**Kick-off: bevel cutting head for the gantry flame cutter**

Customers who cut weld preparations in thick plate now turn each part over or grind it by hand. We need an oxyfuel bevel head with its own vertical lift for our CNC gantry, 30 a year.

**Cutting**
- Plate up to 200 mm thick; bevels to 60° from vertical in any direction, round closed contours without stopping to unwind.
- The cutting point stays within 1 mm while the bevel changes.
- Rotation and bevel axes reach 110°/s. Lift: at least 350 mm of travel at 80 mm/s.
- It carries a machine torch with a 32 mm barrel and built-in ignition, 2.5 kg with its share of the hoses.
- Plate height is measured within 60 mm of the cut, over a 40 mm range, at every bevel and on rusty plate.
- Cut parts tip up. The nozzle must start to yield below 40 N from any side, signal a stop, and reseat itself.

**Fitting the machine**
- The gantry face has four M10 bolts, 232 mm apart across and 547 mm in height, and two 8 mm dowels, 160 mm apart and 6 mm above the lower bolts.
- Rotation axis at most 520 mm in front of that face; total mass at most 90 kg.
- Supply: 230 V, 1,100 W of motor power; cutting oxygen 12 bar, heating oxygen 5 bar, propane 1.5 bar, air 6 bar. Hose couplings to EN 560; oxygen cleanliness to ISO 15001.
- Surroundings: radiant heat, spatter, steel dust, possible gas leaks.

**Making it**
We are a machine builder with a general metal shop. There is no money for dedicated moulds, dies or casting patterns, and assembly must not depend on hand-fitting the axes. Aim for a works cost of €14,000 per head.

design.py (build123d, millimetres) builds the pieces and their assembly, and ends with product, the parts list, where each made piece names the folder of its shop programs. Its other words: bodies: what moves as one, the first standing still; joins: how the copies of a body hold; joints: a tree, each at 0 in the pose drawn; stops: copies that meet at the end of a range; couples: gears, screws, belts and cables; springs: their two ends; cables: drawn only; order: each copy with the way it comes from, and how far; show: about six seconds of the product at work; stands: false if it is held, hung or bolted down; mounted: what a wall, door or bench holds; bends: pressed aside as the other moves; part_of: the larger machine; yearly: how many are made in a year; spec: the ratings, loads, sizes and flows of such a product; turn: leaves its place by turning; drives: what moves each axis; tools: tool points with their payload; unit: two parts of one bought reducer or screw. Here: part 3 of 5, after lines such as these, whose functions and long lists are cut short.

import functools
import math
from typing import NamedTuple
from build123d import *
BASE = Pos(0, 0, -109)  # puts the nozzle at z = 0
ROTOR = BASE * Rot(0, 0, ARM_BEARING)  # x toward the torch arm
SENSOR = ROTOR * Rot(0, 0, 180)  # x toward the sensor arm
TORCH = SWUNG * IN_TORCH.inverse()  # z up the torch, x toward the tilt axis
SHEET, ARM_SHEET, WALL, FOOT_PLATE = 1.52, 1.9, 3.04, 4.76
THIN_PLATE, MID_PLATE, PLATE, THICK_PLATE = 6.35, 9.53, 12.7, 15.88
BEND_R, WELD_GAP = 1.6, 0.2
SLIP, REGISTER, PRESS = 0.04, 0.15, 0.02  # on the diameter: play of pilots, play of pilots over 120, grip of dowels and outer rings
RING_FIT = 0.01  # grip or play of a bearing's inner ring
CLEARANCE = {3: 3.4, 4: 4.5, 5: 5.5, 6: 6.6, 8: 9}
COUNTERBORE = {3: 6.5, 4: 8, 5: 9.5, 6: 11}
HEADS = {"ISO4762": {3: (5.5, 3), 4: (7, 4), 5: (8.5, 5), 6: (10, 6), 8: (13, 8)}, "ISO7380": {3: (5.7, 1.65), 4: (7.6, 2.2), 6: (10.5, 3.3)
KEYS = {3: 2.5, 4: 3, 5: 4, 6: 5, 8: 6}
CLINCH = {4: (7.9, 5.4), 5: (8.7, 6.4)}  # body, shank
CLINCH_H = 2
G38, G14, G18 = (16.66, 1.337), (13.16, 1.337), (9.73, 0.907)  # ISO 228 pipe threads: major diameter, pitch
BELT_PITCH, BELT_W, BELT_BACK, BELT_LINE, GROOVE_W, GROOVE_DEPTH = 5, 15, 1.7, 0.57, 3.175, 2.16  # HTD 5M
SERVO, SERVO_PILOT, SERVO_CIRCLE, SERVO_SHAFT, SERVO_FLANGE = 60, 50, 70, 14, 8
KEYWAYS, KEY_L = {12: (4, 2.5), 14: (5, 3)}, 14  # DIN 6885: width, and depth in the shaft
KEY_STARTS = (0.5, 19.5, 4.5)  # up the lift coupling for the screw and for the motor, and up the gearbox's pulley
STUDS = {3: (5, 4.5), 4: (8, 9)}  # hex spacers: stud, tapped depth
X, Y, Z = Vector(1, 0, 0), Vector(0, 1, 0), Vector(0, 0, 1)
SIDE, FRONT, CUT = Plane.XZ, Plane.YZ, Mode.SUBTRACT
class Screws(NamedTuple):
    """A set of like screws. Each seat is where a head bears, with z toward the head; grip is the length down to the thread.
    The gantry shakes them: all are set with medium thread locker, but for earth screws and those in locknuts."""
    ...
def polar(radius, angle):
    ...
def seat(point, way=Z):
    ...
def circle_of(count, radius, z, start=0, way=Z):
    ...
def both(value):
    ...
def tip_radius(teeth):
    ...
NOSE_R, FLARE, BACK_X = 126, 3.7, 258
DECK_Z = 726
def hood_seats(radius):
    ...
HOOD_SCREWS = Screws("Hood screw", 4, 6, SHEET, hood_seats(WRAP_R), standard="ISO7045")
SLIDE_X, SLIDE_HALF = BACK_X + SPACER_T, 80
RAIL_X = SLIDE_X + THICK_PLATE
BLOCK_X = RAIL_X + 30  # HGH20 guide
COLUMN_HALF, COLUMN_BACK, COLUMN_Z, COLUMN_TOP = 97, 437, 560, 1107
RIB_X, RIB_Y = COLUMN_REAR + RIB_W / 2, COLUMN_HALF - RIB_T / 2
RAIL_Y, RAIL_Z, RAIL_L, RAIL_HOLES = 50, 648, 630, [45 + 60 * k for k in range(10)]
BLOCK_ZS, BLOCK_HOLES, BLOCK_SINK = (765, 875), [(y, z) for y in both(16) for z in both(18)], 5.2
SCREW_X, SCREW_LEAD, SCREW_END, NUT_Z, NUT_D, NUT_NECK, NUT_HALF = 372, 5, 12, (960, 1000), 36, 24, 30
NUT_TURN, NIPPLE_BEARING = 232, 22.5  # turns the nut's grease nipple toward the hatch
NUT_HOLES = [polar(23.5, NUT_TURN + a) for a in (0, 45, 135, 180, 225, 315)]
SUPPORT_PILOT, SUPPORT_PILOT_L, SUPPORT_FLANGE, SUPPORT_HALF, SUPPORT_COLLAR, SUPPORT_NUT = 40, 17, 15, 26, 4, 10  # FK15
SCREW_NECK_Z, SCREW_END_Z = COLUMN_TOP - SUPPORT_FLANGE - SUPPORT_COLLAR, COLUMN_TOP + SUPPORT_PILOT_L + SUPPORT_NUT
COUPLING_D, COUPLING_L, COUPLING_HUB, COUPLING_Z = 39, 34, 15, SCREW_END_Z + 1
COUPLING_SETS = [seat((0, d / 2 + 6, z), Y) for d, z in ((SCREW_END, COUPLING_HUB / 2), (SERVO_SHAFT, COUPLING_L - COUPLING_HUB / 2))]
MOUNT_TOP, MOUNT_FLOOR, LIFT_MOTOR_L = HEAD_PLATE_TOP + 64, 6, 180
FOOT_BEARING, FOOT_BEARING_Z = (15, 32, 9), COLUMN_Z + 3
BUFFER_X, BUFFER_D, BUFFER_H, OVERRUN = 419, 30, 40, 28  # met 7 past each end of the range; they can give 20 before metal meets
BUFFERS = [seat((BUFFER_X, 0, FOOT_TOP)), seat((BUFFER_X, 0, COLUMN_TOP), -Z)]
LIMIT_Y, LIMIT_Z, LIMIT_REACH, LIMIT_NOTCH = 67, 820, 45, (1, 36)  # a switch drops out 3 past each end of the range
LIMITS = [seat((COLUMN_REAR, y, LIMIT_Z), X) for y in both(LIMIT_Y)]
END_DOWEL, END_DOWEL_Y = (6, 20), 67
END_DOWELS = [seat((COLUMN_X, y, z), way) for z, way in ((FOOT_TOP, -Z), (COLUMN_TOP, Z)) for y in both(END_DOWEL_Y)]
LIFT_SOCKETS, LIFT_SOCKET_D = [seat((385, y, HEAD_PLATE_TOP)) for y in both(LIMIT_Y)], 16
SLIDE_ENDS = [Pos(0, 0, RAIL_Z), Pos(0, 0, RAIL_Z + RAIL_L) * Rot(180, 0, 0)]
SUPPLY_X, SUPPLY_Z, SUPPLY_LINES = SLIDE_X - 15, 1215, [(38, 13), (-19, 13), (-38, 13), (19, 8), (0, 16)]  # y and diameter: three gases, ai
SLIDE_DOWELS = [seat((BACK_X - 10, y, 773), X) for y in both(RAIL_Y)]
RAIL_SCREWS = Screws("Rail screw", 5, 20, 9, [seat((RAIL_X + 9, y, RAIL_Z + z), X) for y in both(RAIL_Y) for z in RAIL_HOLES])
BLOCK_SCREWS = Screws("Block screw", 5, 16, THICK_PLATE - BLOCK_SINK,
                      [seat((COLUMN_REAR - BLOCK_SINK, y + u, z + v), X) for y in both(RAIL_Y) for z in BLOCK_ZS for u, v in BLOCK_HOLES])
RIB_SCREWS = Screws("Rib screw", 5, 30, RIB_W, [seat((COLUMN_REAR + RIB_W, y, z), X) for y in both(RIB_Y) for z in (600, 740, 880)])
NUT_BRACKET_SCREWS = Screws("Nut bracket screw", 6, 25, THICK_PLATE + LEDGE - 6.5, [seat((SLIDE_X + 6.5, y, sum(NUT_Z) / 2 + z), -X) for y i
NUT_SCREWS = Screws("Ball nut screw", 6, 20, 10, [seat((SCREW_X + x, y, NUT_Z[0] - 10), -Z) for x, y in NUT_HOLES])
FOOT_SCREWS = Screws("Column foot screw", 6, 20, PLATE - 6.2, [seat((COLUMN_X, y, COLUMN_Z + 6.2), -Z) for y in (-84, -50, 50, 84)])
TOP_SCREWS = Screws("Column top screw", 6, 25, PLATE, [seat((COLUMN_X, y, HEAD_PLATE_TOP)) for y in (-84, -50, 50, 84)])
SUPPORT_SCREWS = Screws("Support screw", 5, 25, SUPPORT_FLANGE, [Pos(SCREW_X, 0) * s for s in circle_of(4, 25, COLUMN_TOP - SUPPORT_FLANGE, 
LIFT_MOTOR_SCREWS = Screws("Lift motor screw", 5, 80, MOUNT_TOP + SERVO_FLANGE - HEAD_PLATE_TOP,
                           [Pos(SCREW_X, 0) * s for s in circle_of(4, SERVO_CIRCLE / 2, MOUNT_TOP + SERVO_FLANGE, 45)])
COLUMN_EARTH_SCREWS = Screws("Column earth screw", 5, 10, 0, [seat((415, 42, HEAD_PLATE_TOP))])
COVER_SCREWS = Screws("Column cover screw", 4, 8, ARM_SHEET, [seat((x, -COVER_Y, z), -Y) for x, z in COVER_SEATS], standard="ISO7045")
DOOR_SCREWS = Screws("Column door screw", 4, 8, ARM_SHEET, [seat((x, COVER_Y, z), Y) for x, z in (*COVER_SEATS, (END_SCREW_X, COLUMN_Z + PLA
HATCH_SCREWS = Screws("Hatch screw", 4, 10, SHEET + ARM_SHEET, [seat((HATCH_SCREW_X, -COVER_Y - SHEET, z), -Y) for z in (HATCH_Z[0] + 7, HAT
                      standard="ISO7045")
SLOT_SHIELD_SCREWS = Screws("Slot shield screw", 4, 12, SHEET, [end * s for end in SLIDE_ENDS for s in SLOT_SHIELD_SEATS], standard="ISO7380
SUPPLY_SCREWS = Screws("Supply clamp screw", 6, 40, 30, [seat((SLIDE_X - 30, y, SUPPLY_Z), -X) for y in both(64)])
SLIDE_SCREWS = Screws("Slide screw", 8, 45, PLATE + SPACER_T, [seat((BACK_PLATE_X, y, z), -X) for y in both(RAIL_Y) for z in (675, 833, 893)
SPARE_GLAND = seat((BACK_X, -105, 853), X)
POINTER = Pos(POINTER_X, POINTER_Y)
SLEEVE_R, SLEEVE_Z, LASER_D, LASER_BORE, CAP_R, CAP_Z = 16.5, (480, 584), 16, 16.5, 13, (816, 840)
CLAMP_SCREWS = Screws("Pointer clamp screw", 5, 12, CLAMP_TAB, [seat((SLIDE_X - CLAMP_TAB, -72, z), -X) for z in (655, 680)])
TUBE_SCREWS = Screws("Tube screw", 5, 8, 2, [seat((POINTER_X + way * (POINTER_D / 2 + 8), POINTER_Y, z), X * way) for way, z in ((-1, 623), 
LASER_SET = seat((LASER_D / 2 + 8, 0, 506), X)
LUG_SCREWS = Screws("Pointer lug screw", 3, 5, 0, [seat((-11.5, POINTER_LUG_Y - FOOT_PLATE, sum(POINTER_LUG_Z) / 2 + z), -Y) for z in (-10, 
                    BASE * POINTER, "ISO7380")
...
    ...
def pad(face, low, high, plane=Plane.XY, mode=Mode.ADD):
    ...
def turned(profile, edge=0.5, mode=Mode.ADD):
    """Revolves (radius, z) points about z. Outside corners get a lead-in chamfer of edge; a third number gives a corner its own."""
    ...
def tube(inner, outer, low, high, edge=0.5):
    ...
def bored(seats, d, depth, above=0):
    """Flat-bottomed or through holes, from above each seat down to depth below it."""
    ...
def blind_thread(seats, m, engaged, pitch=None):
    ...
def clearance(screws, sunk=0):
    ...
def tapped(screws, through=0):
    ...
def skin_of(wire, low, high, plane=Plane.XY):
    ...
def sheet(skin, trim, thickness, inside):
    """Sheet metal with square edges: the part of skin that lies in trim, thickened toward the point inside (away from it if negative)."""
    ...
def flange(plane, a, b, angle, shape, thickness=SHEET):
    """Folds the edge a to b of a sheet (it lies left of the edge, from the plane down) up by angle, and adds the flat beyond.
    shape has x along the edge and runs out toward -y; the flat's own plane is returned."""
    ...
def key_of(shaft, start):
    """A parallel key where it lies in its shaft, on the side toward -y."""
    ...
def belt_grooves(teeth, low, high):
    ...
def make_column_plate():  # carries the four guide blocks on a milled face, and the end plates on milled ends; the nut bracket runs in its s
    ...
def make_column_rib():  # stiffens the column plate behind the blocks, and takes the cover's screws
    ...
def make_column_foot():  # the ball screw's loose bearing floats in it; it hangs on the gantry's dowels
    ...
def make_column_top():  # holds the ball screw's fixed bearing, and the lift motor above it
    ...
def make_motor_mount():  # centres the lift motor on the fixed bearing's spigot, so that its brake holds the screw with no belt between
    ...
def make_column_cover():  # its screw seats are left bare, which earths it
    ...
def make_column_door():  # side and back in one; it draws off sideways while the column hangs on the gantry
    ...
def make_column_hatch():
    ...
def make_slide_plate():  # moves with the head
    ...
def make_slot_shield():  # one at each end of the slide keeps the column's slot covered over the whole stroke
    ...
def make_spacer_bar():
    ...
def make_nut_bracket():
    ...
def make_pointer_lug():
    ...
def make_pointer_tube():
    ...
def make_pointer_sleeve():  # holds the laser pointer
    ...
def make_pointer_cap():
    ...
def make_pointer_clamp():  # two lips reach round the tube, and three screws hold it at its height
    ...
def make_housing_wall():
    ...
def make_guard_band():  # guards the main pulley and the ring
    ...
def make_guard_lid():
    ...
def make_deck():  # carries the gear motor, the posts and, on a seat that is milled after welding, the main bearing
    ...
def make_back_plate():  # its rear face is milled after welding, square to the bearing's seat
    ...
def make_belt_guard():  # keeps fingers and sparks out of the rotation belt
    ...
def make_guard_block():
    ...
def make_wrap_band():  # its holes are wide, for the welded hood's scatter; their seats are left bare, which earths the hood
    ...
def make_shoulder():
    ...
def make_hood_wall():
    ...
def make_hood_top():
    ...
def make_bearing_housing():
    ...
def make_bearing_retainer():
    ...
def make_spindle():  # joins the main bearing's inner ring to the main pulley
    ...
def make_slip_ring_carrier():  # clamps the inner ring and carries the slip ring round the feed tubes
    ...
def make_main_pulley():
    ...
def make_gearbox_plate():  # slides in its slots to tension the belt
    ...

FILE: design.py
def make_holder_shell():
    with BuildPart() as part:
        pad(nosed(HOLDER_R + SHEET, BASE_X - 0.5, 0), HOLDER_Z[0] - WALL, HOLDER_Z[1] + WALL)
        pad(nosed(HOLDER_R, BASE_X, 0), HOLDER_Z[0] - WALL, HOLDER_Z[1] + WALL, mode=CUT)
        clearance(SHELL_SCREWS)
    return part.part


def make_holder_lid():
    with BuildPart() as part:
        pad(nosed(HOLDER_R - 0.2, BASE_X - 0.5, 0), 0, WALL)
        pad(disc(2 * LID_BORE_R), 0, WALL, mode=CUT)
        bored([seat((x, y, WALL)) for x, y in LID_HOLES], 3.2, WALL)
    return part.part


def clamp_notch():
    x, _, z = TORCH_SCREWS.seats[0].position
    return slot(x, CLAMP_FLANGE_R + 4, COUNTERBORE[4], z)


def make_clamp_sleeve():  # grips the torch; it lifts off its seat or tips over its flange's rim when the nozzle is hit
    (low, high), seat_z, cone = CLAMP_ENDS, FLOOR_Z[1], SEAT_R - SLIP
    cone_z = seat_z - (cone - CLAMP_R) / math.tan(math.radians(SEAT_ANGLE))
    with BuildPart() as part:
        turned([(BARREL_R, low), (CLAMP_R, low), (CLAMP_R, cone_z), (cone, seat_z), (CLAMP_FLANGE_R, seat_z, 0), (CLAMP_FLANGE_R, CLAMP_FLANGE_TOP, 0.8),
                (CLAMP_NECK_R, CLAMP_FLANGE_TOP), (CLAMP_NECK_R, CLAMP_NECK_TOP), (CLAMP_R, CLAMP_NECK_TOP), (CLAMP_R, high), (BARREL_R, high)])
        pad(oblong(0, 40, *both(SLIT / 2)), low, high, mode=CUT)
        bored([GUIDE_PIN], 3 - PRESS, 0, 30)
        pad(clamp_notch(), CLAMP_EAR, CLAMP_FLANGE_R, SIDE, CUT)
        clearance(TORCH_SCREWS)
        tapped(TORCH_SCREWS, CLAMP_FLANGE_R)
    return part.part


def make_holder_spring():
    with BuildPart() as part:
        tube(SPRING_D / 2 - SPRING_WIRE, SPRING_D / 2, 0, SPRING_TOP - CLAMP_FLANGE_TOP, 0)
    return part.part


def box_side(start=BRACKET_X):
    return outline([(start, BOX_Z[0]), (BOX_X, BOX_Z[0]), (BOX_X, BOX_Z[1], 15), (start, BOX_Z[1])])


def box_room():
    return oblong(BRACKET_X + 12, BOX_X - 7.5, BOX_Z[0] + 10, BOX_Z[1] - 7.5, 8)


def make_junction_box():
    with BuildPart() as part:
        pad(box_side(), -BOX_Y[1], -BOX_Y[0], SIDE)
        pad(box_room(), -BOX_FLOOR, -BOX_Y[0], SIDE, CUT)
        for screws in (BOX_SCREWS, BOX_COVER_SCREWS, SHIELD_SCREWS):
            tapped(screws)
        blind_thread(board_seats(HOLDER_BOARD, INTERFACE_SIZE), 3, 5)
    return part.part


def lead_slot(width):
    return slot(BOX_LEAD[0] - 30, BOX_LEAD[0], width, BOX_LEAD[1])


def make_junction_gasket():
    with BuildPart() as part:
        pad(box_side(BRACKET_X + 0.5) - box_room(), -BOX_Y[0], BOX_GASKET - BOX_Y[0], SIDE)
        clearance(BOX_COVER_SCREWS)
    return part.part


def make_junction_cover():
    with BuildPart() as part:
        pad(box_side(BRACKET_X + 0.5) - lead_slot(14), -BOX_COVER_Y, SHEET - BOX_COVER_Y, SIDE)
        clearance(BOX_COVER_SCREWS)
    return part.part


def make_heat_shield():  # stands off the box on three spacers
    with BuildPart() as part:
        pad(oblong(BRACKET_X + 0.5, BOX_X, BRACKET_HALF + 1, BOX_Y[1], 2), BOX_Z[0] - SHIELD_GAP - SHEET, BOX_Z[0] - SHIELD_GAP)
        clearance(SHIELD_SCREWS)
    return part.part


# ================================================================ sensor arm
def sensor_half(x):
    return SENSOR_HALF - (x - SENSOR_KNEE_X) * math.tan(math.radians(SENSOR_TAPER))


def sensor_room():
    return prism(outline([(x, way * (sensor_half(x) - 0.05)) for x, way in ((40, 1), (280, 1), (280, -1), (40, -1))]), 250, 700)


SENSOR_SIDES = [Pos(0, way * sensor_half(0)) * Rot(0, 0, -way * SENSOR_TAPER) * SIDE.location * Pos(0, 0, -ARM_SHEET * (way > 0)) for way in both(1)]


def make_sensor_arm_side():
    corners = [*SENSOR_ROOT, *SENSOR_OUTER[1:-1], (SENSOR_FOOT_X, 282), *SENSOR_INNER[-2:0:-1]]
    with BuildPart() as part:
        pad(outline([(x / math.cos(math.radians(SENSOR_TAPER)), *rest) for x, *rest in corners]), 0, ARM_SHEET)
    return part.part


def make_sensor_arm_outer():
    with BuildPart() as part:
        sheet(skin_of(path(SENSOR_OUTER), -70, 70, SIDE), sensor_room(), ARM_SHEET, (0, 0, 450))
    return part.part


def make_sensor_arm_inner():
    with BuildPart() as part:
        sheet(skin_of(path(SENSOR_INNER), -70, 70, SIDE), sensor_room() - prism(oblong(0, 300, -80, 80), 250, SENSOR_FOOT_TOP), ARM_SHEET, (0, 0, 450))
    return part.part


def make_sensor_arm_foot():
    half = [(20, 281), (24, 281), (24, 270, 3), (37.5, 270, 6), (37.5, 283, 3), (25, 283), (25, 337), (37.5, 337, 3), (37.5, SENSOR_FOOT_TOP, 6)]
    with BuildPart() as part:
        pad(outline(half[1:] + [(-y, *rest) for y, *rest in half[:0:-1]]), CASE_X, SENSOR_FOOT_X, FRONT)
        clearance(CASE_SCREWS)
        bored([SENSOR_LEAD], SENSOR_BUSH_D, FOOT_PLATE)
    return part.part


# ================================================================ sensor box and probe
def case_corners(inset):
    """The eight corners of the sensor box, so far inside its outer faces."""
    half, low, high, cut = CASE_HALF - inset, CASE_Z[0] + inset, CASE_Z[1] - inset, CASE_CORNER - inset * (2 - math.sqrt(2))
    return [(cut - half, low), (half - cut, low), (half, low + cut), (half, high - cut), (half - cut, high), (cut - half, high), (-half, high - cut), (-half, low + cut)]


def shortened(a, b, by=RELIEF):
    step = (Vector(b) - Vector(a)).normalized() * by
    return (a[0] + step.X, a[1] + step.Y), (b[0] - step.X, b[1] - step.Y)


def make_sensor_box():  # folded from one blank; its eight corners are TIG welded shut and dressed
    front, corners = Plane((CASE_X - SHEET, 0, 0), x_dir=-Y, z_dir=-X), case_corners(SHEET + BEND_R)
    lap = RELIEF + BEND_R * math.tan(math.radians(22.5)) - SEAM_GAP / 2
    with BuildPart() as part:
        pad(outline(corners), -SHEET, 0, front)
        for a, b in map(shortened, corners, corners[1:] + corners[:1]):
            flange(front, a, b, 90, oblong(-lap, math.dist(a, b) + lap, SHEET + BEND_R - CASE_DEPTH, 0))
        bored(CASE_SCREWS.seats, CLINCH[5][1], 10)
        clearance(CASE_FRONT_SCREWS)
        bored(canopy_seats(0), CLINCH[4][1], SHEET)
        bored(CONDUIT_ENDS[:1], 20.4, SHEET)
        bored([SENSOR_LEAD], SENSOR_BUSH_D + 6, 0, SHEET)
    return part.part


def make_sensor_box_back():
    with BuildPart() as part:
        pad(outline(case_corners(SHEET + 0.3)), CASE_BACK_X - WALL, CASE_BACK_X, FRONT)
        clearance(CASE_BACK_SCREWS)
        clearance(PROBE_BACK_SCREWS)
        tapped(VALVE_SCREWS, WALL)
        bored(board_seats(PROBE_BOARD, INTERFACE_SIZE), 3, WALL)
    return part.part


def make_sensor_hood():  # keeps heat and sparks off the probe; the seams between its facets are TIG welded shut and dressed
    (rear, front), half, setback = CANOPY_X, CASE_HALF - CASE_CORNER, BEND_R * math.tan(math.radians(22.5))
    top, slope = Plane((0, 0, CASE_Z[1]), x_dir=X, z_dir=-Z), CANOPY_DROP * math.sqrt(2) - 2 * setback
    half, rear, spread, lap = half - setback, rear + setback, slope * math.tan(math.radians(22.5)) / math.sqrt(2), RELIEF + SEAM_GAP
    corners = [(front, half), (rear + CANOPY_CORNER, half), (rear, half - CANOPY_CORNER), (rear, CANOPY_CORNER - half), (rear + CANOPY_CORNER, -half), (front, -half)]
    with BuildPart() as part:
        pad(outline(corners), -SHEET, 0, top)
        for k, (a, b) in enumerate(map(shortened, corners, corners[1:])):
            width, (left, left_lap) = math.dist(a, b), (spread, lap) if k else (0, 0)
            if k == 4:  # cut short over the conduit
                notch = CANOPY_NOTCH * math.sqrt(2)
                flange(top, a, b, 45, outline([(-lap, 0), (-lap - spread * notch / slope, -notch), (width, -notch, 4), (width, 0)]))
                continue
            start, end = -left - left_lap, width + spread + lap
            face = flange(top, a, b, 45, outline([(-left_lap, 0), (start, -slope), (end, -slope), (width + lap, 0)]))
            flange(face, (start, -slope), (end, -slope), 45, oblong(0, end - start, -CANOPY_SKIRT, 0))
        clearance(CANOPY_SCREWS)
    return part.part


def make_probe_plate():
    with BuildPart() as part:
        pad(oblong(*both(PROBE_HALF), *PROBE_Z), PROBE_PLATE_X, PROBE_PLATE_X + MID_PLATE, FRONT)
        clearance(PROBE_PLATE_SCREWS)
        clearance(BRIDGE_SCREWS)
        tapped(PROBE_RAIL_SCREWS, MID_PLATE)
        tapped(FLOOR_SCREWS)
        tapped(PROBE_COVER_SCREWS)
    return part.part


def make_probe_floor():
    low = PROBE_Z[0] - PROBE_FLOOR
    with BuildPart() as part:
        pad(oblong(PROBE_FRONT + 0.5, PROBE_PLATE_X + MID_PLATE, *both(PROBE_HALF - 0.5), 2), low, PROBE_Z[0])
        clearance(FLOOR_SCREWS)
        bored([seat((ROD_X, 0, PROBE_Z[0]))], 7, PROBE_FLOOR)
    return part.part


def make_probe_bridge():  # holds the cylinder and the encoder
    with BuildPart() as part:
        pad(oblong(CYLINDER_AT[0] - 9, PROBE_PLATE_X, -27, 27), *BRIDGE_Z)
        bored([seat((*at, BRIDGE_Z[1])) for at in (CYLINDER_AT, GAUGE_AT)], 8, 10)
        tapped(BRIDGE_SCREWS)
    return part.part


def make_probe_cover():
    back = PROBE_PLATE_X + MID_PLATE
    with BuildPart() as part:
        skin = skin_of(path([(back, -PROBE_HALF), (PROBE_FRONT, -PROBE_HALF, BEND_R), (PROBE_FRONT, PROBE_HALF, BEND_R), (back, PROBE_HALF)]),
                       PROBE_Z[0] - PROBE_FLOOR, PROBE_Z[1])
        sheet(skin, prism(outline([(50, 200), (200, 200), (200, 450), (140, 450), (105, 410), (50, 410)]), -50, 50, SIDE), -SHEET, (130, 0, 330))
        clearance(PROBE_COVER_SCREWS)
        bored(CONDUIT_ENDS[1:], 20.4, SHEET)
    return part.part


def make_probe_slider():
    with BuildPart() as part:
        pad(outline([(SLIDER_X, -24), (SLIDER_X, 24), (ROD_X - 6, 24, 6), (ROD_X - 6, -24, 6)]), *SLIDER_Z)
        clearance(SLIDER_SCREWS, 20)
        blind_thread([seat((*at, SLIDER_Z[1])) for at in (CYLINDER_AT, GAUGE_AT)], 4, 8)
        blind_thread([seat((ROD_X, 0, SLIDER_Z[0]), -Z)], 6, ROD_Z[1] - SLIDER_Z[0])
    return part.part


def make_probe_rod():  # hardened, to spring back from a knock on the finger
    low, high = ROD_Z
    with BuildPart() as part:
        turned([(0, low), (3, low, 0.6), (3, low + 19), (ROD_D / 2, low + 20), (ROD_D / 2, high - 17), (3, high - 16), (3, high, 0.6), (0, high)])
    return part.part


def finger_belly(part):
    """The edges between the finger's flanks and its back and underside."""
    keel = path(FINGER_SIDE[:5])
    return part.edges().filter_by(lambda e: abs(e.center().Y) > FINGER_HALF - 0.01 and keel.distance_to(((e @ 0.5).X, (e @ 0.5).Z, 0)) < 0.01)


def make_probe_finger():  # its round belly stands 3 above the ball's foot, so that it rides over slag from the side too; its top is milled flat
    with BuildPart() as part:
        pad(outline(FINGER_SIDE), *both(FINGER_HALF), SIDE)
        fillet(finger_belly(part), FINGER_ROUND)
        blind_thread([seat((0, 0, FINGER_Z))], 6, FINGER_Z - ROD_Z[0])
        blind_thread([BALL_SEAT], 4, 6)
    return part.part


# ================================================================ boards
def bare_board(size):
    with BuildPart() as part:
        pad(oblong(*both(size[0] / 2), *both(size[1] / 2), 3), 0, BOARD_T)
        bored([seat((x, y, BOARD_T)) for x, y in board_holes(size)], 3.2, BOARD_T)
    return part.part


def make_terminal_board():
    return bare_board(TERMINAL_SIZE)


def make_interface_board():
    return bare_board(INTERFACE_SIZE)


# ================================================================ bought parts
@functools.cache
def make_screw(standard, m, length):
    (head, high), key = HEADS[standard][m], KEYS[m] - 0.5 * (standard == "ISO7380")
    crown = [(head / 2, high, 0.1 * m)] if standard == "ISO4762" else [(head / 2, 0.25 * high), (0.42 * head, 0.7 * high), (0.3 * head, high)]
    with BuildPart() as part:
        turned([(0, -length), (m / 2, -length, 0.12 * m), (m / 2, 0), (head / 2, 0), *crown, (0, high)], 0)
        if standard == "ISO7045":
            for x, y in ((2.2, 0.5), (0.5, 2.2)):
                pad(oblong(*both(x), *both(y)), 0.4 * high, high, mode=CUT)
        else:
            pad(hexagon(key), 0.45 * high, high, mode=CUT)
    return part.part


def make_set_screw(m, length):
    with BuildPart() as part:
        tube(0, m / 2, -length, 0, 0.12 * m)
        pad(hexagon(m / 2), -2, 0, mode=CUT)
    return part.part


def make_nut(bore, af, high):
    with BuildPart() as part:
        pad(hexagon(af) - disc(bore), 0, high)
    return part.part


def make_dowel(d, length):
    with BuildPart() as part:
        tube(0, d / 2, 0, length, 0.1 * d)
    return part.part


def make_clinch_nut(m):
    body, shank = CLINCH[m]
    with BuildPart() as part:
        turned([(m / 2, -0.9), (shank / 2, -0.9), (shank / 2, 0), (body / 2, 0), (body / 2, CLINCH_H), (m / 2, CLINCH_H)], 0)
    return part.part


def make_hex_spacer(length):
    with BuildPart() as part:
        pad(hexagon(7) - disc(4), 0, length)
    return part.part


def make_stud_spacer(m, length):
    with BuildPart() as part:
        pad(hexagon(HEADS["ISO4762"][m][0]), 0, length)
        pad(disc(m), -STUDS[m][0], 0)
        pad(disc(m), length - STUDS[m][1], length, mode=CUT)
    return part.part


def make_key(shaft):
    with BuildPart() as part:
        pad(*key_of(shaft, 0))
    return part.part


def make_keyed_shaft(low, high, key):
    with BuildPart() as part:
        tube(0, SERVO_SHAFT / 2, low, high, 0.3)
        pad(*key_of(SERVO_SHAFT, key), CUT)
    return part.part


def make_ring_part(inner, outer, low, high, edge=0.3):
    with BuildPart() as part:
        tube(inner, outer, low, high, edge)
    return part.part

def make_race(size, outer):
    bore, outside, width = size
    split = (bore + (0.32 if bore < 100 else 0.5) * (outside - bore)) / 2
    track = [(split + r + 0.05 * outer, width * z + gap * outer, 0) for r, z, gap in ((0, 0, 0), (0, 0.3, -0.05), (0.3, 0.3, -0.05), (0.3, 0.7, 0.05),
            (0, 0.7, 0.05), (0, 1, 0))]
    with BuildPart() as part:
        turned([((outside if outer else bore) / 2, 0), *track, ((outside if outer else bore) / 2, width)], 0.3)
    return part.part


def make_o_ring(bore, cord):
    with BuildPart() as part:
        Torus((bore + cord) / 2, cord / 2)
    return part.part


def make_lip_seal():
    with BuildPart() as part:
        turned([(SEAL_SEAT_R, -7.5), (SEAL_SEAT_R, 0), (SEAL_SEAT_R - 2, 0), (SEAL_SEAT_R - 2, -5.5), (SEAL_R + 3, -5.5), (SEAL_R + 2, -1), (SEAL_R - 0.3, -2),
                (SEAL_R + 1, -7.5)], 0)
    return part.part


def make_guide_rail(width, high, length, holes, screw, grip):
    """Lies along z on the plane x = 0 and stands out toward -x."""
    waist = [(0, width / 2), (-0.3 * high, width / 2), (-0.42 * high, 0.4 * width), (-0.6 * high, 0.4 * width), (-0.72 * high, width / 2), (-high, width / 2)]
    with BuildPart() as part:
        pad(outline(waist + [(x, -y) for x, y in waist[::-1]]), 0, length)
        clearance(Screws("", screw, 0, grip, [seat((-grip, 0, z), -X) for z in holes]), high)
    return part.part


def make_probe_rail():
    low, high = PROBE_RAIL_Z
    return make_guide_rail(12, 8, high - low, [z - low for z in PROBE_RAIL_HOLES], 3, PROBE_RAIL_SCREWS.grip)


def make_guide_block(size, rail, holes, screw, thread_depth):
    """Its mounting face is x = 0."""
    (width, length, high), (rail_width, rail_high) = size, rail
    with BuildPart() as part:
        pad(oblong(0, high - rail_high / 4, *both(width / 2)), *both(0.33 * length))
        pad(oblong(0.5, high - rail_high / 4, *both(width / 2 - 0.5)), *both(length / 2))
        pad(oblong(high - rail_high - 0.05, high, *both(rail_width / 2 + 0.05)), *both(length / 2), mode=CUT)
        bored([seat((0, y, z), -X) for y, z in holes], screw, thread_depth)
    return part.part


def make_ball_screw():
    shoulder, journal, top = FOOT_BEARING_Z + FOOT_BEARING[2], (FOOT_BEARING[0] + RING_FIT) / 2, COUPLING_Z + COUPLING_HUB
    with BuildPart() as part:
        turned([(0, FOOT_BEARING_Z), (journal, FOOT_BEARING_Z), (journal, shoulder), (10, shoulder), (10, SCREW_NECK_Z), (7.5, SCREW_NECK_Z), (7.5, SCREW_END_Z),
                (SCREW_END / 2, SCREW_END_Z), (SCREW_END / 2, top), (0, top)], 0.3)
        pad(*key_of(SCREW_END, COUPLING_Z + KEY_STARTS[0]), CUT)
    return part.part


def make_ball_nut():
    with BuildPart() as part:
        pad(Rot(0, 0, NUT_TURN) * (disc(58) & oblong(-30, 30, -22, 22)), NUT_Z[0] - 10, NUT_Z[0])
        nipple = Plane((0, 0, NUT_Z[0] - 5), z_dir=(*polar(1, NUT_TURN + NIPPLE_BEARING), 0))
        pad(hexagon(7), 28.5, 33, nipple)
        pad(disc(6.5), 33, 41, nipple)
        pad(disc(NUT_D), NUT_Z[0], NUT_Z[1] + 1)
        bored([seat((x, y, NUT_Z[0])) for x, y in NUT_HOLES], CLEARANCE[6], 10)
        bored([seat((0, 0, NUT_Z[1] + 1))], 20.1, 60)
    return part.part


def make_screw_support():
    with BuildPart() as part:
        pad(oblong(*both(SUPPORT_HALF), *both(SUPPORT_HALF), 9), COLUMN_TOP - SUPPORT_FLANGE, COLUMN_TOP)
        pad(disc(SUPPORT_PILOT), COLUMN_TOP, COLUMN_TOP + SUPPORT_PILOT_L)
        bored([seat((0, 0, SCREW_END_Z))], 24.1, 50)
        bored(circle_of(4, 25, COLUMN_TOP, 45), CLEARANCE[5], SUPPORT_FLANGE)
    return part.part


def keyway(bore):
    width, depth = KEYWAYS[bore]
    return oblong(*both(width / 2), depth - width - bore / 2 - 0.3, 0)


def make_coupling():
    r, low, high = COUPLING_D / 2, COUPLING_HUB, COUPLING_L - COUPLING_HUB
    with BuildPart() as part:
        turned([(SCREW_END / 2, 0), (r, 0), (r, low), (r - 1.5, low), (r - 1.5, high), (r, high), (r, COUPLING_L), (SERVO_SHAFT / 2, COUPLING_L), (SERVO_SHAFT / 2, low),
                (SCREW_END / 2, low)])
        pad(keyway(SCREW_END), 0, low, mode=CUT)
        pad(keyway(SERVO_SHAFT), low, COUPLING_L, mode=CUT)
        bored(COUPLING_SETS, 4, 7, 10)
    return part.part


def make_servo(length):
    """A 60 mm servo with its flange face on z = 0 and its plugs toward -y."""
    half = SERVO / 2
    with BuildPart() as part:
        pad(oblong(*both(half), *both(half), 4), -SERVO_FLANGE, 0)
        pad(oblong(*both(half), *both(half)) & (Rot(0, 0, 45) * oblong(*both(half), *both(half))), -length, -SERVO_FLANGE)
        pad(disc(SERVO_PILOT), 0, 3)
        for z in (25 - length, 60 - length):
            pad(oblong(-9, 9, -half - 10, -half, 2), z - 9, z + 9)
        bored([seat((0, 0, 3))], SERVO_SHAFT + 0.1, 23)
        bored(circle_of(4, SERVO_CIRCLE / 2, 0, 45), CLEARANCE[5], SERVO_FLANGE)
    return part.part


def make_gearbox():
    with BuildPart() as part:
        turned([(7.05, GEARBOX_Z - 3), (GEARBOX_PILOT / 2, GEARBOX_Z - 3), (GEARBOX_PILOT / 2, GEARBOX_Z), (30, GEARBOX_Z), (30, MOTOR_Z - 20), (0, MOTOR_Z - 20),
                (0, GEARBOX_Z + 20), (7.05, GEARBOX_Z + 20)])
        pad(oblong(*both(SERVO / 2), *both(SERVO / 2), 4), MOTOR_Z - 20, MOTOR_Z)
        bored([seat((0, 0, MOTOR_Z))], SERVO_PILOT, 3)
        bored(circle_of(4, 26, GEARBOX_Z, 45, -Z), 5, 8)
    return part.part


def pulley_set_screw(bore, length):
    return seat((bore / 2 + length, 0, 9.5), X)


def make_pulley(teeth, bore):
    with BuildPart() as part:
        tube(bore / 2, tip_radius(teeth), 1, 18, 0)
        belt_grooves(teeth, 1, 18)
        for z in (0, 18):
            tube(bore / 2, tip_radius(teeth) + 2.8, z, z + 1, 0)
        pad(keyway(bore), 0, 19, mode=CUT)
        bored([pulley_set_screw(bore, 0)], 4, 1, 40)
    return part.part


def make_belt(teeth, centres):
    """Round a pulley at the origin and a smaller one along x."""
    with BuildPart() as part:
        for more, mode in ((BELT_BACK, Mode.ADD), (0.02, CUT)):
            large, small = (tip_radius(n) + more for n in teeth)
            leave = math.degrees(math.acos((large - small) / centres))
            (x0, y0), (x1, y1) = polar(large, leave), polar(small, leave)
            with BuildSketch() as loop:
                with BuildLine():
                    ThreePointArc((x0, y0), (-large, 0), (x0, -y0))
                    Line((x0, -y0), (centres + x1, -y1))
                    ThreePointArc((centres + x1, -y1), (centres + small, 0), (centres + x1, y1))
                    Line((centres + x1, y1), (x0, y0))
                make_face()
            pad(loop.sketch, 0, BELT_W, mode=mode)
    return part.part


def make_buffer():
    with BuildPart() as part:
        turned([(0, -10), (4, -10), (4, 0), (BUFFER_D / 2, 0), (BUFFER_D / 2, BUFFER_H, 1), (0, BUFFER_H)], 0)
    return part.part


def make_proximity_switch(reach):
    with BuildPart() as part:
        tube(0, HOME / 2, -reach, 16)
        pad(hexagon(13), 0, 4)
    return part.part


def make_slip_ring_stator():
    (low, high), (x, y) = SLIP_Z, POSTS[1]
    with BuildPart() as part:
        tube(28.05, SLIP_R, low, high, 1.5)
        tab = oblong(40, math.hypot(x, y) + 10, -13, 13, 3) - slot(math.hypot(x, y) - 2, 140, POST_D + 0.3)
        pad(Rot(0, 0, math.degrees(math.atan2(y, x))) * tab, high - 4, high - 2)
    return part.part


def make_slip_ring_rotor():
    low, high = SLIP_Z
    with BuildPart() as part:
        turned([(NECK_R, low - 6), (33, low - 6), (33, low - 0.1), (28, low - 0.1), (28, high + 0.1), (30, high + 0.1), (30, high + 12), (NECK_R, high + 12)])
        bored(SLIP_SETS, 4, 9, 4)
    return part.part


def make_connector():
    with BuildPart() as part:
        pad(oblong(-21.5, 21.5, -46.5, 46.5, 4), 0, 4)
        pad(oblong(-21.5, 21.5, -36, 36, 4), 4, 29)
        pad(oblong(-16, 16, -32, 32, 4), -12, 0)
        pad(oblong(-17, 17, -32, 32, 3), 20, 29, mode=CUT)
        for way in both(1):  # its two latches
            pad(outline([(way * y, z) for y, z in ((35, 8), (39, 8), (39, 46), (38.4, 46), (37.3, 41), (37.3, 40.1), (38, 40.1), (38, 11), (35, 11))]), -9, 9, FRONT)
        bored([seat((x, y, 4)) for x in both(16) for y in both(41.5)], CLEARANCE[4], 4)
    return part.part


def make_head_plug():
    with BuildPart() as part:
        pad(oblong(-16.8, 16.8, -31.8, 31.8, 3), 20, 29)
        pad(oblong(-21.5, 21.5, -36, 36, 4), 29, 74)
        pad(oblong(-9, 9, *both(37.9)), 36, 40)
        pad(hexagon(27), 74, 79)
        tube(0, 12.5, 79, 92, 2)
    return part.part


def make_socket(thread, reach):
    """A panel socket with an M12 coupling thread."""
    with BuildPart() as part:
        turned([(0, -reach), (thread / 2, -reach), (thread / 2, 0), (6, 0), (6, 14), (4.2, 14), (4.2, 7), (0, 7)], 0.3)
        pad(hexagon(thread + 4), 0, 4)
    return part.part


def make_cable_plug():
    with BuildPart() as part:
        turned([(0, 7), (4.1, 7), (4.1, 14), (6, 14), (6, 6), (7.5, 6), (7.5, 18), (6.5, 19), (6.5, 36), (4, 44), (0, 44)], 0.3)
    return part.part


def make_mate_half(shrouded):
    """Plug or socket of a 25-way D connector; its flange stands on z = 0, and it mates upward."""
    with BuildPart() as part:
        pad(oblong(-6.25, 6.25, *both(MATE_Y + 3), 3), 0, 1)
        pad(oblong(-6, 6, -19.5, 19.5, 2), -10, 0)
        pad(oblong(-4.5, 4.5, -19.7, 19.7, 2.5) - oblong(-4.1, 4.1, -19.3, 19.3, 2.1) if shrouded else oblong(-4, 4, -19.2, 19.2, 2), 1, 6.8)
        bored([seat((0, y, 1)) for y in both(MATE_Y)], CLEARANCE[3], 1)
    return part.part


def make_supply_clamp():
    with BuildPart() as part:
        pad(oblong(SLIDE_X - SUPPLY_SCREWS.grip, SLIDE_X, *both(74), 2), SUPPLY_Z - 15, SUPPLY_Z + 15)
        for y, d in SUPPLY_LINES:
            bored([seat((SUPPLY_X, y, SUPPLY_Z))], d, 15, 15)
        clearance(SUPPLY_SCREWS)
    return part.part


def make_restrictor():
    with BuildPart() as part:
        turned([(0, -5), (2.5, -5), (2.5, 0), (3.2, 0), (3.2, 11, 1), (0, 11)], 0)
        pad(hexagon(8), 0, 4)
    return part.part


def make_gland(thread, reach, af, high, bore):
    with BuildPart() as part:
        turned([(bore / 2, -reach), (thread / 2, -reach), (thread / 2, 0), (af / 2 - 0.5, 0), (af / 2 - 0.5, high, 1), (bore / 2, high)], 0)
        pad(hexagon(af) - disc(bore), 0, 4)
    return part.part


def make_gas_elbow(reach, stem, outlet=G14):
    """Its G1/4 port thread points to -x, from reach behind the corner; the outlet is stem long."""
    with BuildPart() as part:
        pad(hexagon(16), -reach, 8, FRONT)
        pad(disc(G14[0]), -reach - 7, -reach, FRONT)
        pad(disc(9), 0, stem - 8)
        pad(disc(outlet[0]), stem - 8, stem)
        pad(disc(6.5), -reach - 7, 3.5, FRONT, CUT)
        pad(disc(6), 0, stem, mode=CUT)
    return part.part


def make_arrestor(end, inlet=G14):
    """From the nut on the elbow to the hose nut, which ends at end."""
    with BuildPart() as part:
        turned([(0, 14), (7.5, 14), (7.5, 27), (5, 27), (5, 32), (8.8, 32), (8.8, end - 34, 1), (6, end - 34), (6, end), (0, end)], 0)
        for low, high, af in ((13, 26, round(inlet[0] + 2.5)), (29, 33, 17), (end - 31, end - 21, 15), (end - 20, end - 16, 18), (end - 14, end, 17)):
            pad(hexagon(af, low), low, high)
        if inlet == G38:  # the notch that marks a left-hand nut
            pad(disc(30) - disc(19.2), 18.5, 20, mode=CUT)
        pad(disc(inlet[0]), 13, 21, mode=CUT)
        pad(disc(6), 13, end, mode=CUT)
    return part.part


def make_ferrule():
    with BuildPart() as part:
        turned([(3, 0), (5, 0), (5, 1.5), (8, 1.5), (8, FERRULE_L), (6.7, FERRULE_L), (6.7, 4), (3, 4)], 0.4)
        for angle in range(0, 360, 60):
            pad(Rot(0, 0, angle) * oblong(7.4, 9, -4, 4), 5, FERRULE_L - 3, mode=CUT)  # crimp marks
    return part.part


def make_port_plug():
    with BuildPart() as part:
        turned([(0, -7), (G14[0] / 2, -7), (G14[0] / 2, 0), (9, 0), (9, 6), (0, 6)])
        pad(hexagon(6), 1, 6, mode=CUT)
    return part.part


def make_air_elbow():
    with BuildPart() as part:
        turned([(0, -6), (G18[0] / 2, -6), (G18[0] / 2, 0), (6, 0), (6, 4), (4.8, 4), (4.8, 17, 2), (0, 17)], 0)
        pad(disc(10, 0, 12), 0, 20, FRONT)
        pad(disc(4), -6, 14, mode=CUT)
        pad(disc(3.8, 0, 12), 0, 12, FRONT, CUT)
        pad(disc(8.2, 0, 12), 12, 20, FRONT, CUT)
    return part.part


def make_blanking_plug():
    with BuildPart() as part:
        turned([(0, -4), (5.6, -4), (6.4, -SHEET - 0.3), (5.95, -SHEET - 0.1), (5.95, 0), (7.5, 0), (7, 1.2), (0, 1.5)], 0)
    return part.part


def make_snap_bush():
    r = SENSOR_BUSH_D / 2 - 0.05
    with BuildPart() as part:
        turned([(r - 1.2, -7), (r - 0.4, -7), (r + 0.45, -FOOT_PLATE - 0.3), (r, -FOOT_PLATE - 0.1), (r, 0), (r + 2, 0), (r + 2, 1.2), (r - 1.2, 1.2)], 0)
    return part.part


def make_slot_grommet():  # slit to take the leads, and closed round each
    low, high = -BOX_COVER_Y, SHEET - BOX_COVER_Y
    with BuildPart() as part:
        pad(lead_slot(14), low, high, SIDE)
        pad(lead_slot(15.4), low - 1, low, SIDE)
        pad(lead_slot(17), high, high + 1, SIDE)
        for x, d in BOX_LEADS:
            pad(disc(d, x, BOX_LEAD[1]), low - 1, high + 1, SIDE, CUT)
    return part.part


def make_holder_seal():  # its thin web follows the torch
    lip, middle, grip = LID_BORE_R + 1.5, WALL / 2, BARREL_R - 0.4
    with BuildPart() as part:
        turned([(grip, middle - 0.4), (LID_BORE_R - 1, middle - 0.4), (LID_BORE_R - 1, -1), (lip, -1), (lip, 0), (LID_BORE_R, 0), (LID_BORE_R, WALL), (lip, WALL),
                (lip, WALL + 1), (LID_BORE_R - 1, WALL + 1), (LID_BORE_R - 1, middle + 0.4), (grip, middle + 0.4)], 0)
    return part.part


def make_gear_case():
    with BuildPart() as part:
        tube(22.05, GEAR_R, *GEAR_L)
        clearance(GEAR_SCREWS)
    return part.part


def make_gear_output():
    with BuildPart() as part:
        turned([(5.5, OUTPUT_L - 2), (9 - SLIP / 2, OUTPUT_L - 2), (9 - SLIP / 2, OUTPUT_L), (22, OUTPUT_L), (22, 317), (21.5, 317), (21.5, 306.5), (5.5, 306.5)], 0.3)
        bored(OUTPUT_HOLES, 5, 8)
    return part.part


def make_motor_cover_part(low, high, room):
    """The standing half of the brake or the encoder."""
    with BuildPart() as part:
        tube(room + 0.1, 23, low, high)
        clearance(BRAKE_SCREWS)
    return part.part


def make_touch_sensor():
    with BuildPart() as part:
        tube(0, 2.5, -20, 0, 0.3)
    return part.part


def make_torch_barrel():
    with BuildPart() as part:
        tube(12, BARREL_R, 81, 232, 0.3)
        bored(BARREL_SCREWS, 5, 2.5, 1)
    return part.part


def make_barrel_screw():
    with BuildPart() as part:
        tube(0, 2.5, -2.5, -0.2, 0)
        pad(hexagon(2), -1.7, 0, mode=CUT)
    return part.part


def make_torch_body():
    with BuildPart() as part:
        turned([(10, 64, 0), (15, 64), (15, 77), (BARREL_R, 77), (BARREL_R, 81), (12, 81, 0), (12, 232, 0), (17.5, 232), (17.5, 238), (13, 238), (11, 250), (0, 250),
                (0, 240), (8, 240), (8, 73), (10, 73, 0)])
        pad(outline([(-11, 243), (-11, 280, 3), (-24, 286, 4), (-24, 315, 3), (29, 315, 3), (29, 286, 4), (19, 280, 3), (19, 255, 5), (11, 243)]), -7, 10, SIDE)
        pad(outline([(-6, 243), (-27, 249, 10), (-38, 265, 10), (-27, 279, 2), (-40, 284, 6), (-40, 299, 6), (-31, 306), (-31, 315), (-6, 315)]), -5, 9, FRONT)
        for inlet in TORCH_INLETS:
            x, y, z = inlet.position
            pad(disc(10, x, y), 314, z)
            pad(Pos(x, y) * hexagon(14), z - 23, z - 11)
            pad(disc(15, x, y), z - 8, z + 7)
            pad(disc(9, x, z), -y, HOSE_NUT_END - y, SIDE)
            pad(Pos(x, z) * hexagon(16), HOSE_NUT_END - 15 - y, HOSE_NUT_END - y, SIDE)
    return part.part


def make_igniter():
    with BuildPart() as part:
        pad(outline([(-7, 251), (8, 251, 2), (12, 280, 3), (25, 286, 2), (27, 313, 3), (-19, 313, 3), (-19, 284, 2), (-7, 281)]), -22, -7, SIDE)
        pad(oblong(-7, 8, 238, 251), -22, -13.2, SIDE)
        bored(IGNITER_SCREWS, 5, 2.5)
        pad(Pos(*IGNITION_PLUG) * hexagon(11), 313, 321)
    return part.part


def make_ignition_plug():
    with BuildPart() as part:
        turned([(0, 321), (6, 321), (6, 345), (5, 347), (5, 356), (0, 356)])
    return part.part


def make_valve_knob():
    with BuildPart() as part:
        tube(0, 8.5, 0, 14, 1.2)
        bored(circle_of(10, 9.6, 14), 3.5, 10)
    return part.part


def make_nozzle():
    with BuildPart() as part:
        turned([(1, 19), (7, 19), (13.4, 26), (13.4, 30), (11, 32), (11, 64), (10, 64), (10, 72), (1, 72)], 0)
    return part.part


def make_nozzle_sleeve():
    with BuildPart() as part:
        turned([(13.41, 30), (15.3, 30), (17.5, 50), (17.5, 62), (11.1, 62), (11.1, 31.92)], 0)
    return part.part


def make_nozzle_nut():
    with BuildPart() as part:
        turned([(15, 62), (21, 62, 1), (21, 75), (17, 80), (BARREL_R + 0.1, 80), (BARREL_R + 0.1, 77), (15, 77)], 0)
    return part.part


def make_plunger_body(radius):
    """A pencil cylinder or length gauge that stands on its M8 nose."""
    with BuildPart() as part:
        turned([(2.05, -8), (4, -8), (4, 0), (radius + 1, 0), (radius + 1, 14), (radius, 14), (radius, 80), (radius + 1, 80), (radius + 1, 90), (0, 90), (0, 82),
                (2.05, 82)], 0.4)
    return part.part


def make_contact_ball():
    with BuildPart() as part:
        with Locations((0, 0, BALL_D / 2 - 0.8)):
            Sphere(BALL_D / 2)
        pad(disc(BALL_D), -2, 0, mode=CUT)
        pad(disc(4), -6, 1)
    return part.part


def make_valve():
    with BuildPart() as part:
        pad(oblong(-10, 10, -20, 20, 1), 0, 15)
        pad(oblong(-7.5, 7.5, 20, 42, 1), 0, 18)
        bored([seat((0, y, 15)) for y in both(12)], CLEARANCE[3], 15)
    return part.part


def conduit_planes():
    """Sections across the conduit's loop, one at each crest and each root."""
    start, end = ((s * Pos(0, 0, 13)).position for s in CONDUIT_ENDS)
    course = Edge.make_spline([start, *CONDUIT_LOOP, end], tangents=[Y, -Y], scale=False)
    planes, across = [], Z
    for k in range(2 * CONDUIT_RIBS + 1):
        way = course % (k / (2 * CONDUIT_RIBS))
        across = (across - way * across.dot(way)).normalized()
        planes.append(Plane(course @ (k / (2 * CONDUIT_RIBS)), x_dir=across, z_dir=way))
    return planes


def make_conduit():
    planes = conduit_planes()
    outside = [Edge.make_circle(CONDUIT_R - 1.1 * (1 - k % 2), plane) for k, plane in enumerate(planes)]
    circles = outside + [Edge.make_circle(CONDUIT_R - 2.5, plane) for plane in planes[::-2]] + outside[:1]
    with BuildPart() as part:
        add(Solid(Shell([Face.make_surface_from_curves(a, b) for a, b in zip(circles, circles[1:])])).fix())
    return part.part


def make_hose_tie():
    corners = [HOSE_PLACES[0], polar(math.hypot(*CONDUIT_PLACE) - (HOSE_D - THIN_CONDUIT_D) / 2, 60), *HOSE_PLACES[1:]]
    with BuildPart() as part:
        for more, mode in ((0.8, Mode.ADD), (-0.3, CUT)):
            pad(Face(path(corners, closed=True).offset_2d(HOSE_D / 2 + more)), -1.8, 1.8, mode=mode)
        pad(oblong(14.3, 18, -2.5, 2.5), -2.5, 2.5)
    return part.part


# ================================================================ where the bought parts sit
def at(seats, piece, frame=BASE):
    return [frame * place * piece for place in seats]


def driven(screws):
    return at(screws.seats, make_screw(screws.standard, screws.m, screws.length), screws.frame)


SCREW, PINION = Pos(SCREW_X, 0), Pos(PINION_X, 0, TEETH_Z - 0.5)
COUPLING, LIFT_MOTOR = SCREW * Pos(0, 0, COUPLING_Z), SCREW * Pos(0, 0, MOUNT_TOP) * Rot(0, 0, -90) * Rot(180, 0, 0)
KEY_PLACES = [hub * Pos(0, 0, start) for hub, start in zip((COUPLING, COUPLING, PINION), KEY_STARTS)]
HUB_SETS = [*(COUPLING * s for s in COUPLING_SETS), PINION * pulley_set_screw(SERVO_SHAFT, 6)]
MATE_PLUG, MATE_SOCKET = ROTOR * Pos(MATE_X, 0, MATE_PLUG_Z), ROTOR * Pos(MATE_X, 0, MATE_SOCKET_Z) * Rot(180, 0, 0)
INLET_ELBOWS = [Rot(0, 0, a) * Pos(RISER_R, 0, MANIFOLD_PORT_Z) for a in FEED_BEARINGS]
PLUGS = [seat((*polar(PORT_FACE, PLUG_BEARING), z + PORT_Z), (*polar(1, PLUG_BEARING), 0)) for z in UNION_RING_ZS]
AIR_ELBOW = ROTOR * Rot(0, 0, -28) * Pos(0, 0, CAP_NOSE_Z) * Rot(180, 0, 0)
FERRULES = [outlet * Pos(0, 0, end) for outlet, end in zip(OUTLETS, ARRESTOR_ENDS)]
TORCH_FERRULES = [inlet * Pos(0, 0, HOSE_NUT_END) for inlet in TORCH_INLETS]
CYLINDER, GAUGE = (SENSOR * Pos(*xy, BRIDGE_Z[1]) for xy in (CYLINDER_AT, GAUGE_AT))
VALVE = SENSOR * Plane((CASE_BACK_X, *VALVE_AT), x_dir=Y, z_dir=X).location
PROBE_BLOCK_HOLES = [(y, z) for y in both(10) for z in both(7.5)]
HOSE_LOOP = [(149, -87, 532), (233, -47, 486), (297, 15, 456), (351, 101, 380), (351, 120, 327), (312, 100, 266)]
HOSE_WAYS = [(0.87, 0.15, -0.46), (0.8, 0.5, -0.33), (0.62, 0.7, -0.35), (0.15, 0.5, -0.85), (-0.15, 0.15, -0.98), (-0.75, -0.62, -0.2)]
HOSE_STATIONS = [Plane(point, x_dir=Vector(way).cross(Vector(0.7, -0.7, 0.1)), z_dir=way).location * Rot(0, 0, 18 * k)
                 for k, (point, way) in enumerate(zip(HOSE_LOOP, HOSE_WAYS))]
BOARDS = [(BASE * TERMINAL_BOARD, TERMINAL_SIZE), (SENSOR * PROBE_BOARD, INTERFACE_SIZE), (TORCH * HOLDER_BOARD, INTERFACE_SIZE)]

if __name__ == "__main__":
    assembly = Compound(children=[
        BASE * make_column_plate(),  # Column plate-1
        *at([Pos(0, 0), Pos(0, -2 * RIB_Y)], make_column_rib()),  # Column rib
        BASE * make_column_foot(),  # Column foot-1
        BASE * make_column_top(),  # Column top-1
        *at([s * Pos(0, 0, -END_DOWEL[1] / 2) for s in END_DOWELS], make_dowel(*END_DOWEL)),  # Column dowel
        BASE * make_motor_mount(),  # Motor mount-1
        BASE * make_column_cover(),  # Column cover-1
        BASE * make_column_door(),  # Column door-1
        BASE * make_column_hatch(),  # Column hatch-1
        *at([Pos(RAIL_X, y, RAIL_Z) * Rot(0, 0, 180) for y in both(RAIL_Y)], make_guide_rail(20, 17.5, RAIL_L, RAIL_HOLES, 5, RAIL_SCREWS.grip)),  # Lift rail
        *at([Pos(BLOCK_X, y, z) * Rot(0, 0, 180) for y in both(RAIL_Y) for z in BLOCK_ZS], make_guide_block((44, 77.5, 30), (20, 17.5), BLOCK_HOLES, 5, 6)),  # Lift block
        BASE * make_slide_plate(),  # Slide plate-1
        *at(SLIDE_ENDS, make_slot_shield()),  # Slot shield
        BASE * make_supply_clamp(),  # Supply clamp-1
        *at([Pos(0, 0), Pos(0, -2 * RAIL_Y)], make_spacer_bar()),  # Spacer bar
        BASE * make_nut_bracket(),  # Nut bracket-1
        BASE * SCREW * make_ball_screw(),  # Ball screw-1
        BASE * SCREW * make_ball_nut(),  # Ball nut-1
        BASE * SCREW * make_screw_support(),  # Screw support-1
        BASE * SCREW * make_ring_part(7.5, 12, SCREW_NECK_Z, SCREW_END_Z),  # Support inner ring-1
        BASE * SCREW * Pos(0, 0, FOOT_BEARING_Z) * make_race(FOOT_BEARING, True),  # Foot bearing outer-1
        BASE * SCREW * Pos(0, 0, FOOT_BEARING_Z) * make_race(FOOT_BEARING, False),  # Foot bearing inner-1
        BASE * LIFT_MOTOR * make_servo(LIFT_MOTOR_L),  # Lift motor-1
        BASE * COUPLING * make_keyed_shaft(MOUNT_TOP - 30 - COUPLING_Z, MOUNT_TOP + 19 - COUPLING_Z, KEY_STARTS[1]),  # Lift motor shaft-1
        BASE * KEY_PLACES[0] * make_key(SCREW_END),  # Screw key-1
        *at(KEY_PLACES[1:], make_key(SERVO_SHAFT)),  # Motor key
        BASE * COUPLING * make_coupling(),  # Lift coupling-1
        *at(HUB_SETS[:2], make_set_screw(4, 6)),  # Coupling set screw
        BASE * HUB_SETS[2] * make_set_screw(4, 6),  # Pulley set screw-1
        *at(BUFFERS, make_buffer()),  # Lift buffer
        *at(LIMITS, make_proximity_switch(LIMIT_REACH)),  # Limit switch
        *at(LIFT_SOCKETS, make_socket(LIFT_SOCKET_D, 12)),  # Lift socket
        *at(SLIDE_DOWELS, make_dowel(8, 40)),  # Slide dowel
        *driven(RAIL_SCREWS),  # Rail screw
        *driven(BLOCK_SCREWS),  # Block screw
        *driven(RIB_SCREWS),  # Rib screw
        *driven(NUT_BRACKET_SCREWS),  # Nut bracket screw
        *driven(NUT_SCREWS),  # Ball nut screw
        *driven(FOOT_SCREWS),  # Column foot screw
        *driven(TOP_SCREWS),  # Column top screw
        *driven(SUPPORT_SCREWS),  # Support screw
        *driven(LIFT_MOTOR_SCREWS),  # Lift motor screw
        *driven(COVER_SCREWS),  # Column cover screw
        *driven(DOOR_SCREWS),  # Column door screw
        *driven(COLUMN_EARTH_SCREWS),  # Column earth screw
        *driven(HATCH_SCREWS),  # Hatch screw
        *driven(SLOT_SHIELD_SCREWS),  # Slot shield screw
        *driven(SUPPLY_SCREWS),  # Supply clamp screw
        *driven(SLIDE_SCREWS),  # Slide screw
        BASE * make_pointer_clamp(),  # Pointer clamp-1
        BASE * POINTER * make_pointer_tube(),  # Pointer tube-1
        BASE * POINTER * make_pointer_lug(),  # Pointer lug-1
        *driven(LUG_SCREWS),  # Pointer lug screw
        BASE * POINTER * make_pointer_sleeve(),  # Pointer sleeve-1
        BASE * POINTER * make_pointer_cap(),  # Pointer cap-1
        BASE * POINTER * make_ring_part(0, LASER_D / 2, SLEEVE_Z[0] + 3, SLEEVE_Z[0] + 68),  # Laser pointer-1
        *at([POINTER * Pos(0, 0, CAP_Z[1]), INLET_GLAND * Pos(0, 0, REDUCER_H)], make_gland(16, 12, 19, 17, 10.4)),  # Pointer gland
        BASE * INLET_GLAND * make_gland(INLET_GLAND_D, 12, 33, REDUCER_H, 16),  # Inlet reducer-1
        *driven(TUBE_SCREWS),  # Tube screw
        BASE * POINTER * LASER_SET * make_set_screw(5, 8),  # Laser set screw-1
        *driven(CLAMP_SCREWS),  # Pointer clamp screw
        BASE * make_housing_wall(),  # Housing wall-1
        BASE * make_guard_band(),  # Guard band-1
        BASE * make_guard_lid(),  # Guard lid-1
        BASE * make_deck(),  # Deck-1
        BASE * make_back_plate(),  # Back plate-1
        BASE * SPARE_GLAND * make_gland(20, 10, 24, 18, 6),  # Spare gland-1

        BASE * make_belt_guard(),  # Belt guard-1
        *at([seat((x, y, DECK_Z), -Z) for x, y in BELT_GUARD_HOLES], make_stud_spacer(4, BELT_GUARD_SPACER)),  # Belt guard spacer
        *driven(BELT_GUARD_SCREWS),  # Belt guard screw
        BASE * make_guard_block(),  # Guard block-1
        *at([s * Pos(0, 0, -GUARD_BLOCK_SCREWS.grip) * Rot(180, 0, 0) for s in GUARD_BLOCK_SCREWS.seats], make_clinch_nut(5)),  # Guard block nut
        *driven(GUARD_BLOCK_SCREWS),  # Guard block screw
        *at(hood_seats(NOSE_R), make_clinch_nut(4)),  # Hood nut
        BASE * make_wrap_band(),  # Wrap band-1
        BASE * make_shoulder(),  # Shoulder-1
        BASE * make_hood_wall(),  # Hood wall-1
        BASE * make_hood_top(),  # Hood top-1
        *driven(HOOD_SCREWS),  # Hood screw
        BASE * make_bearing_housing(),  # Bearing housing-1
        BASE * make_bearing_retainer(),  # Bearing retainer-1
        BASE * Pos(0, 0, BEARING_Z) * make_race(MAIN_BEARING, True),  # Main bearing outer-1
        BASE * Pos(0, 0, BEARING_Z) * make_race(MAIN_BEARING, False),  # Main bearing inner-1
        BASE * Pos(0, 0, BEARING_Z - 4) * make_lip_seal(),  # Lip seal-1
        ROTOR * make_spindle(),  # Spindle-1
        ROTOR * make_slip_ring_carrier(),  # Slip ring carrier-1
        ROTOR * make_main_pulley(),  # Main pulley-1
        ROTOR * TARGET * make_dowel(8, 14),  # Home target-1
        ROTOR * RING_DOWEL * make_dowel(6, 16),  # Ring dowel-1
        BASE * make_gearbox_plate(),  # Gearbox plate-1
        BASE * Pos(PINION_X, 0) * make_gearbox(),  # Rotation gearbox-1
        BASE * Pos(PINION_X, 0, MOTOR_Z) * Rot(180, 0, 0) * make_servo(MOTOR_TOP - MOTOR_Z),  # Rotation motor-1
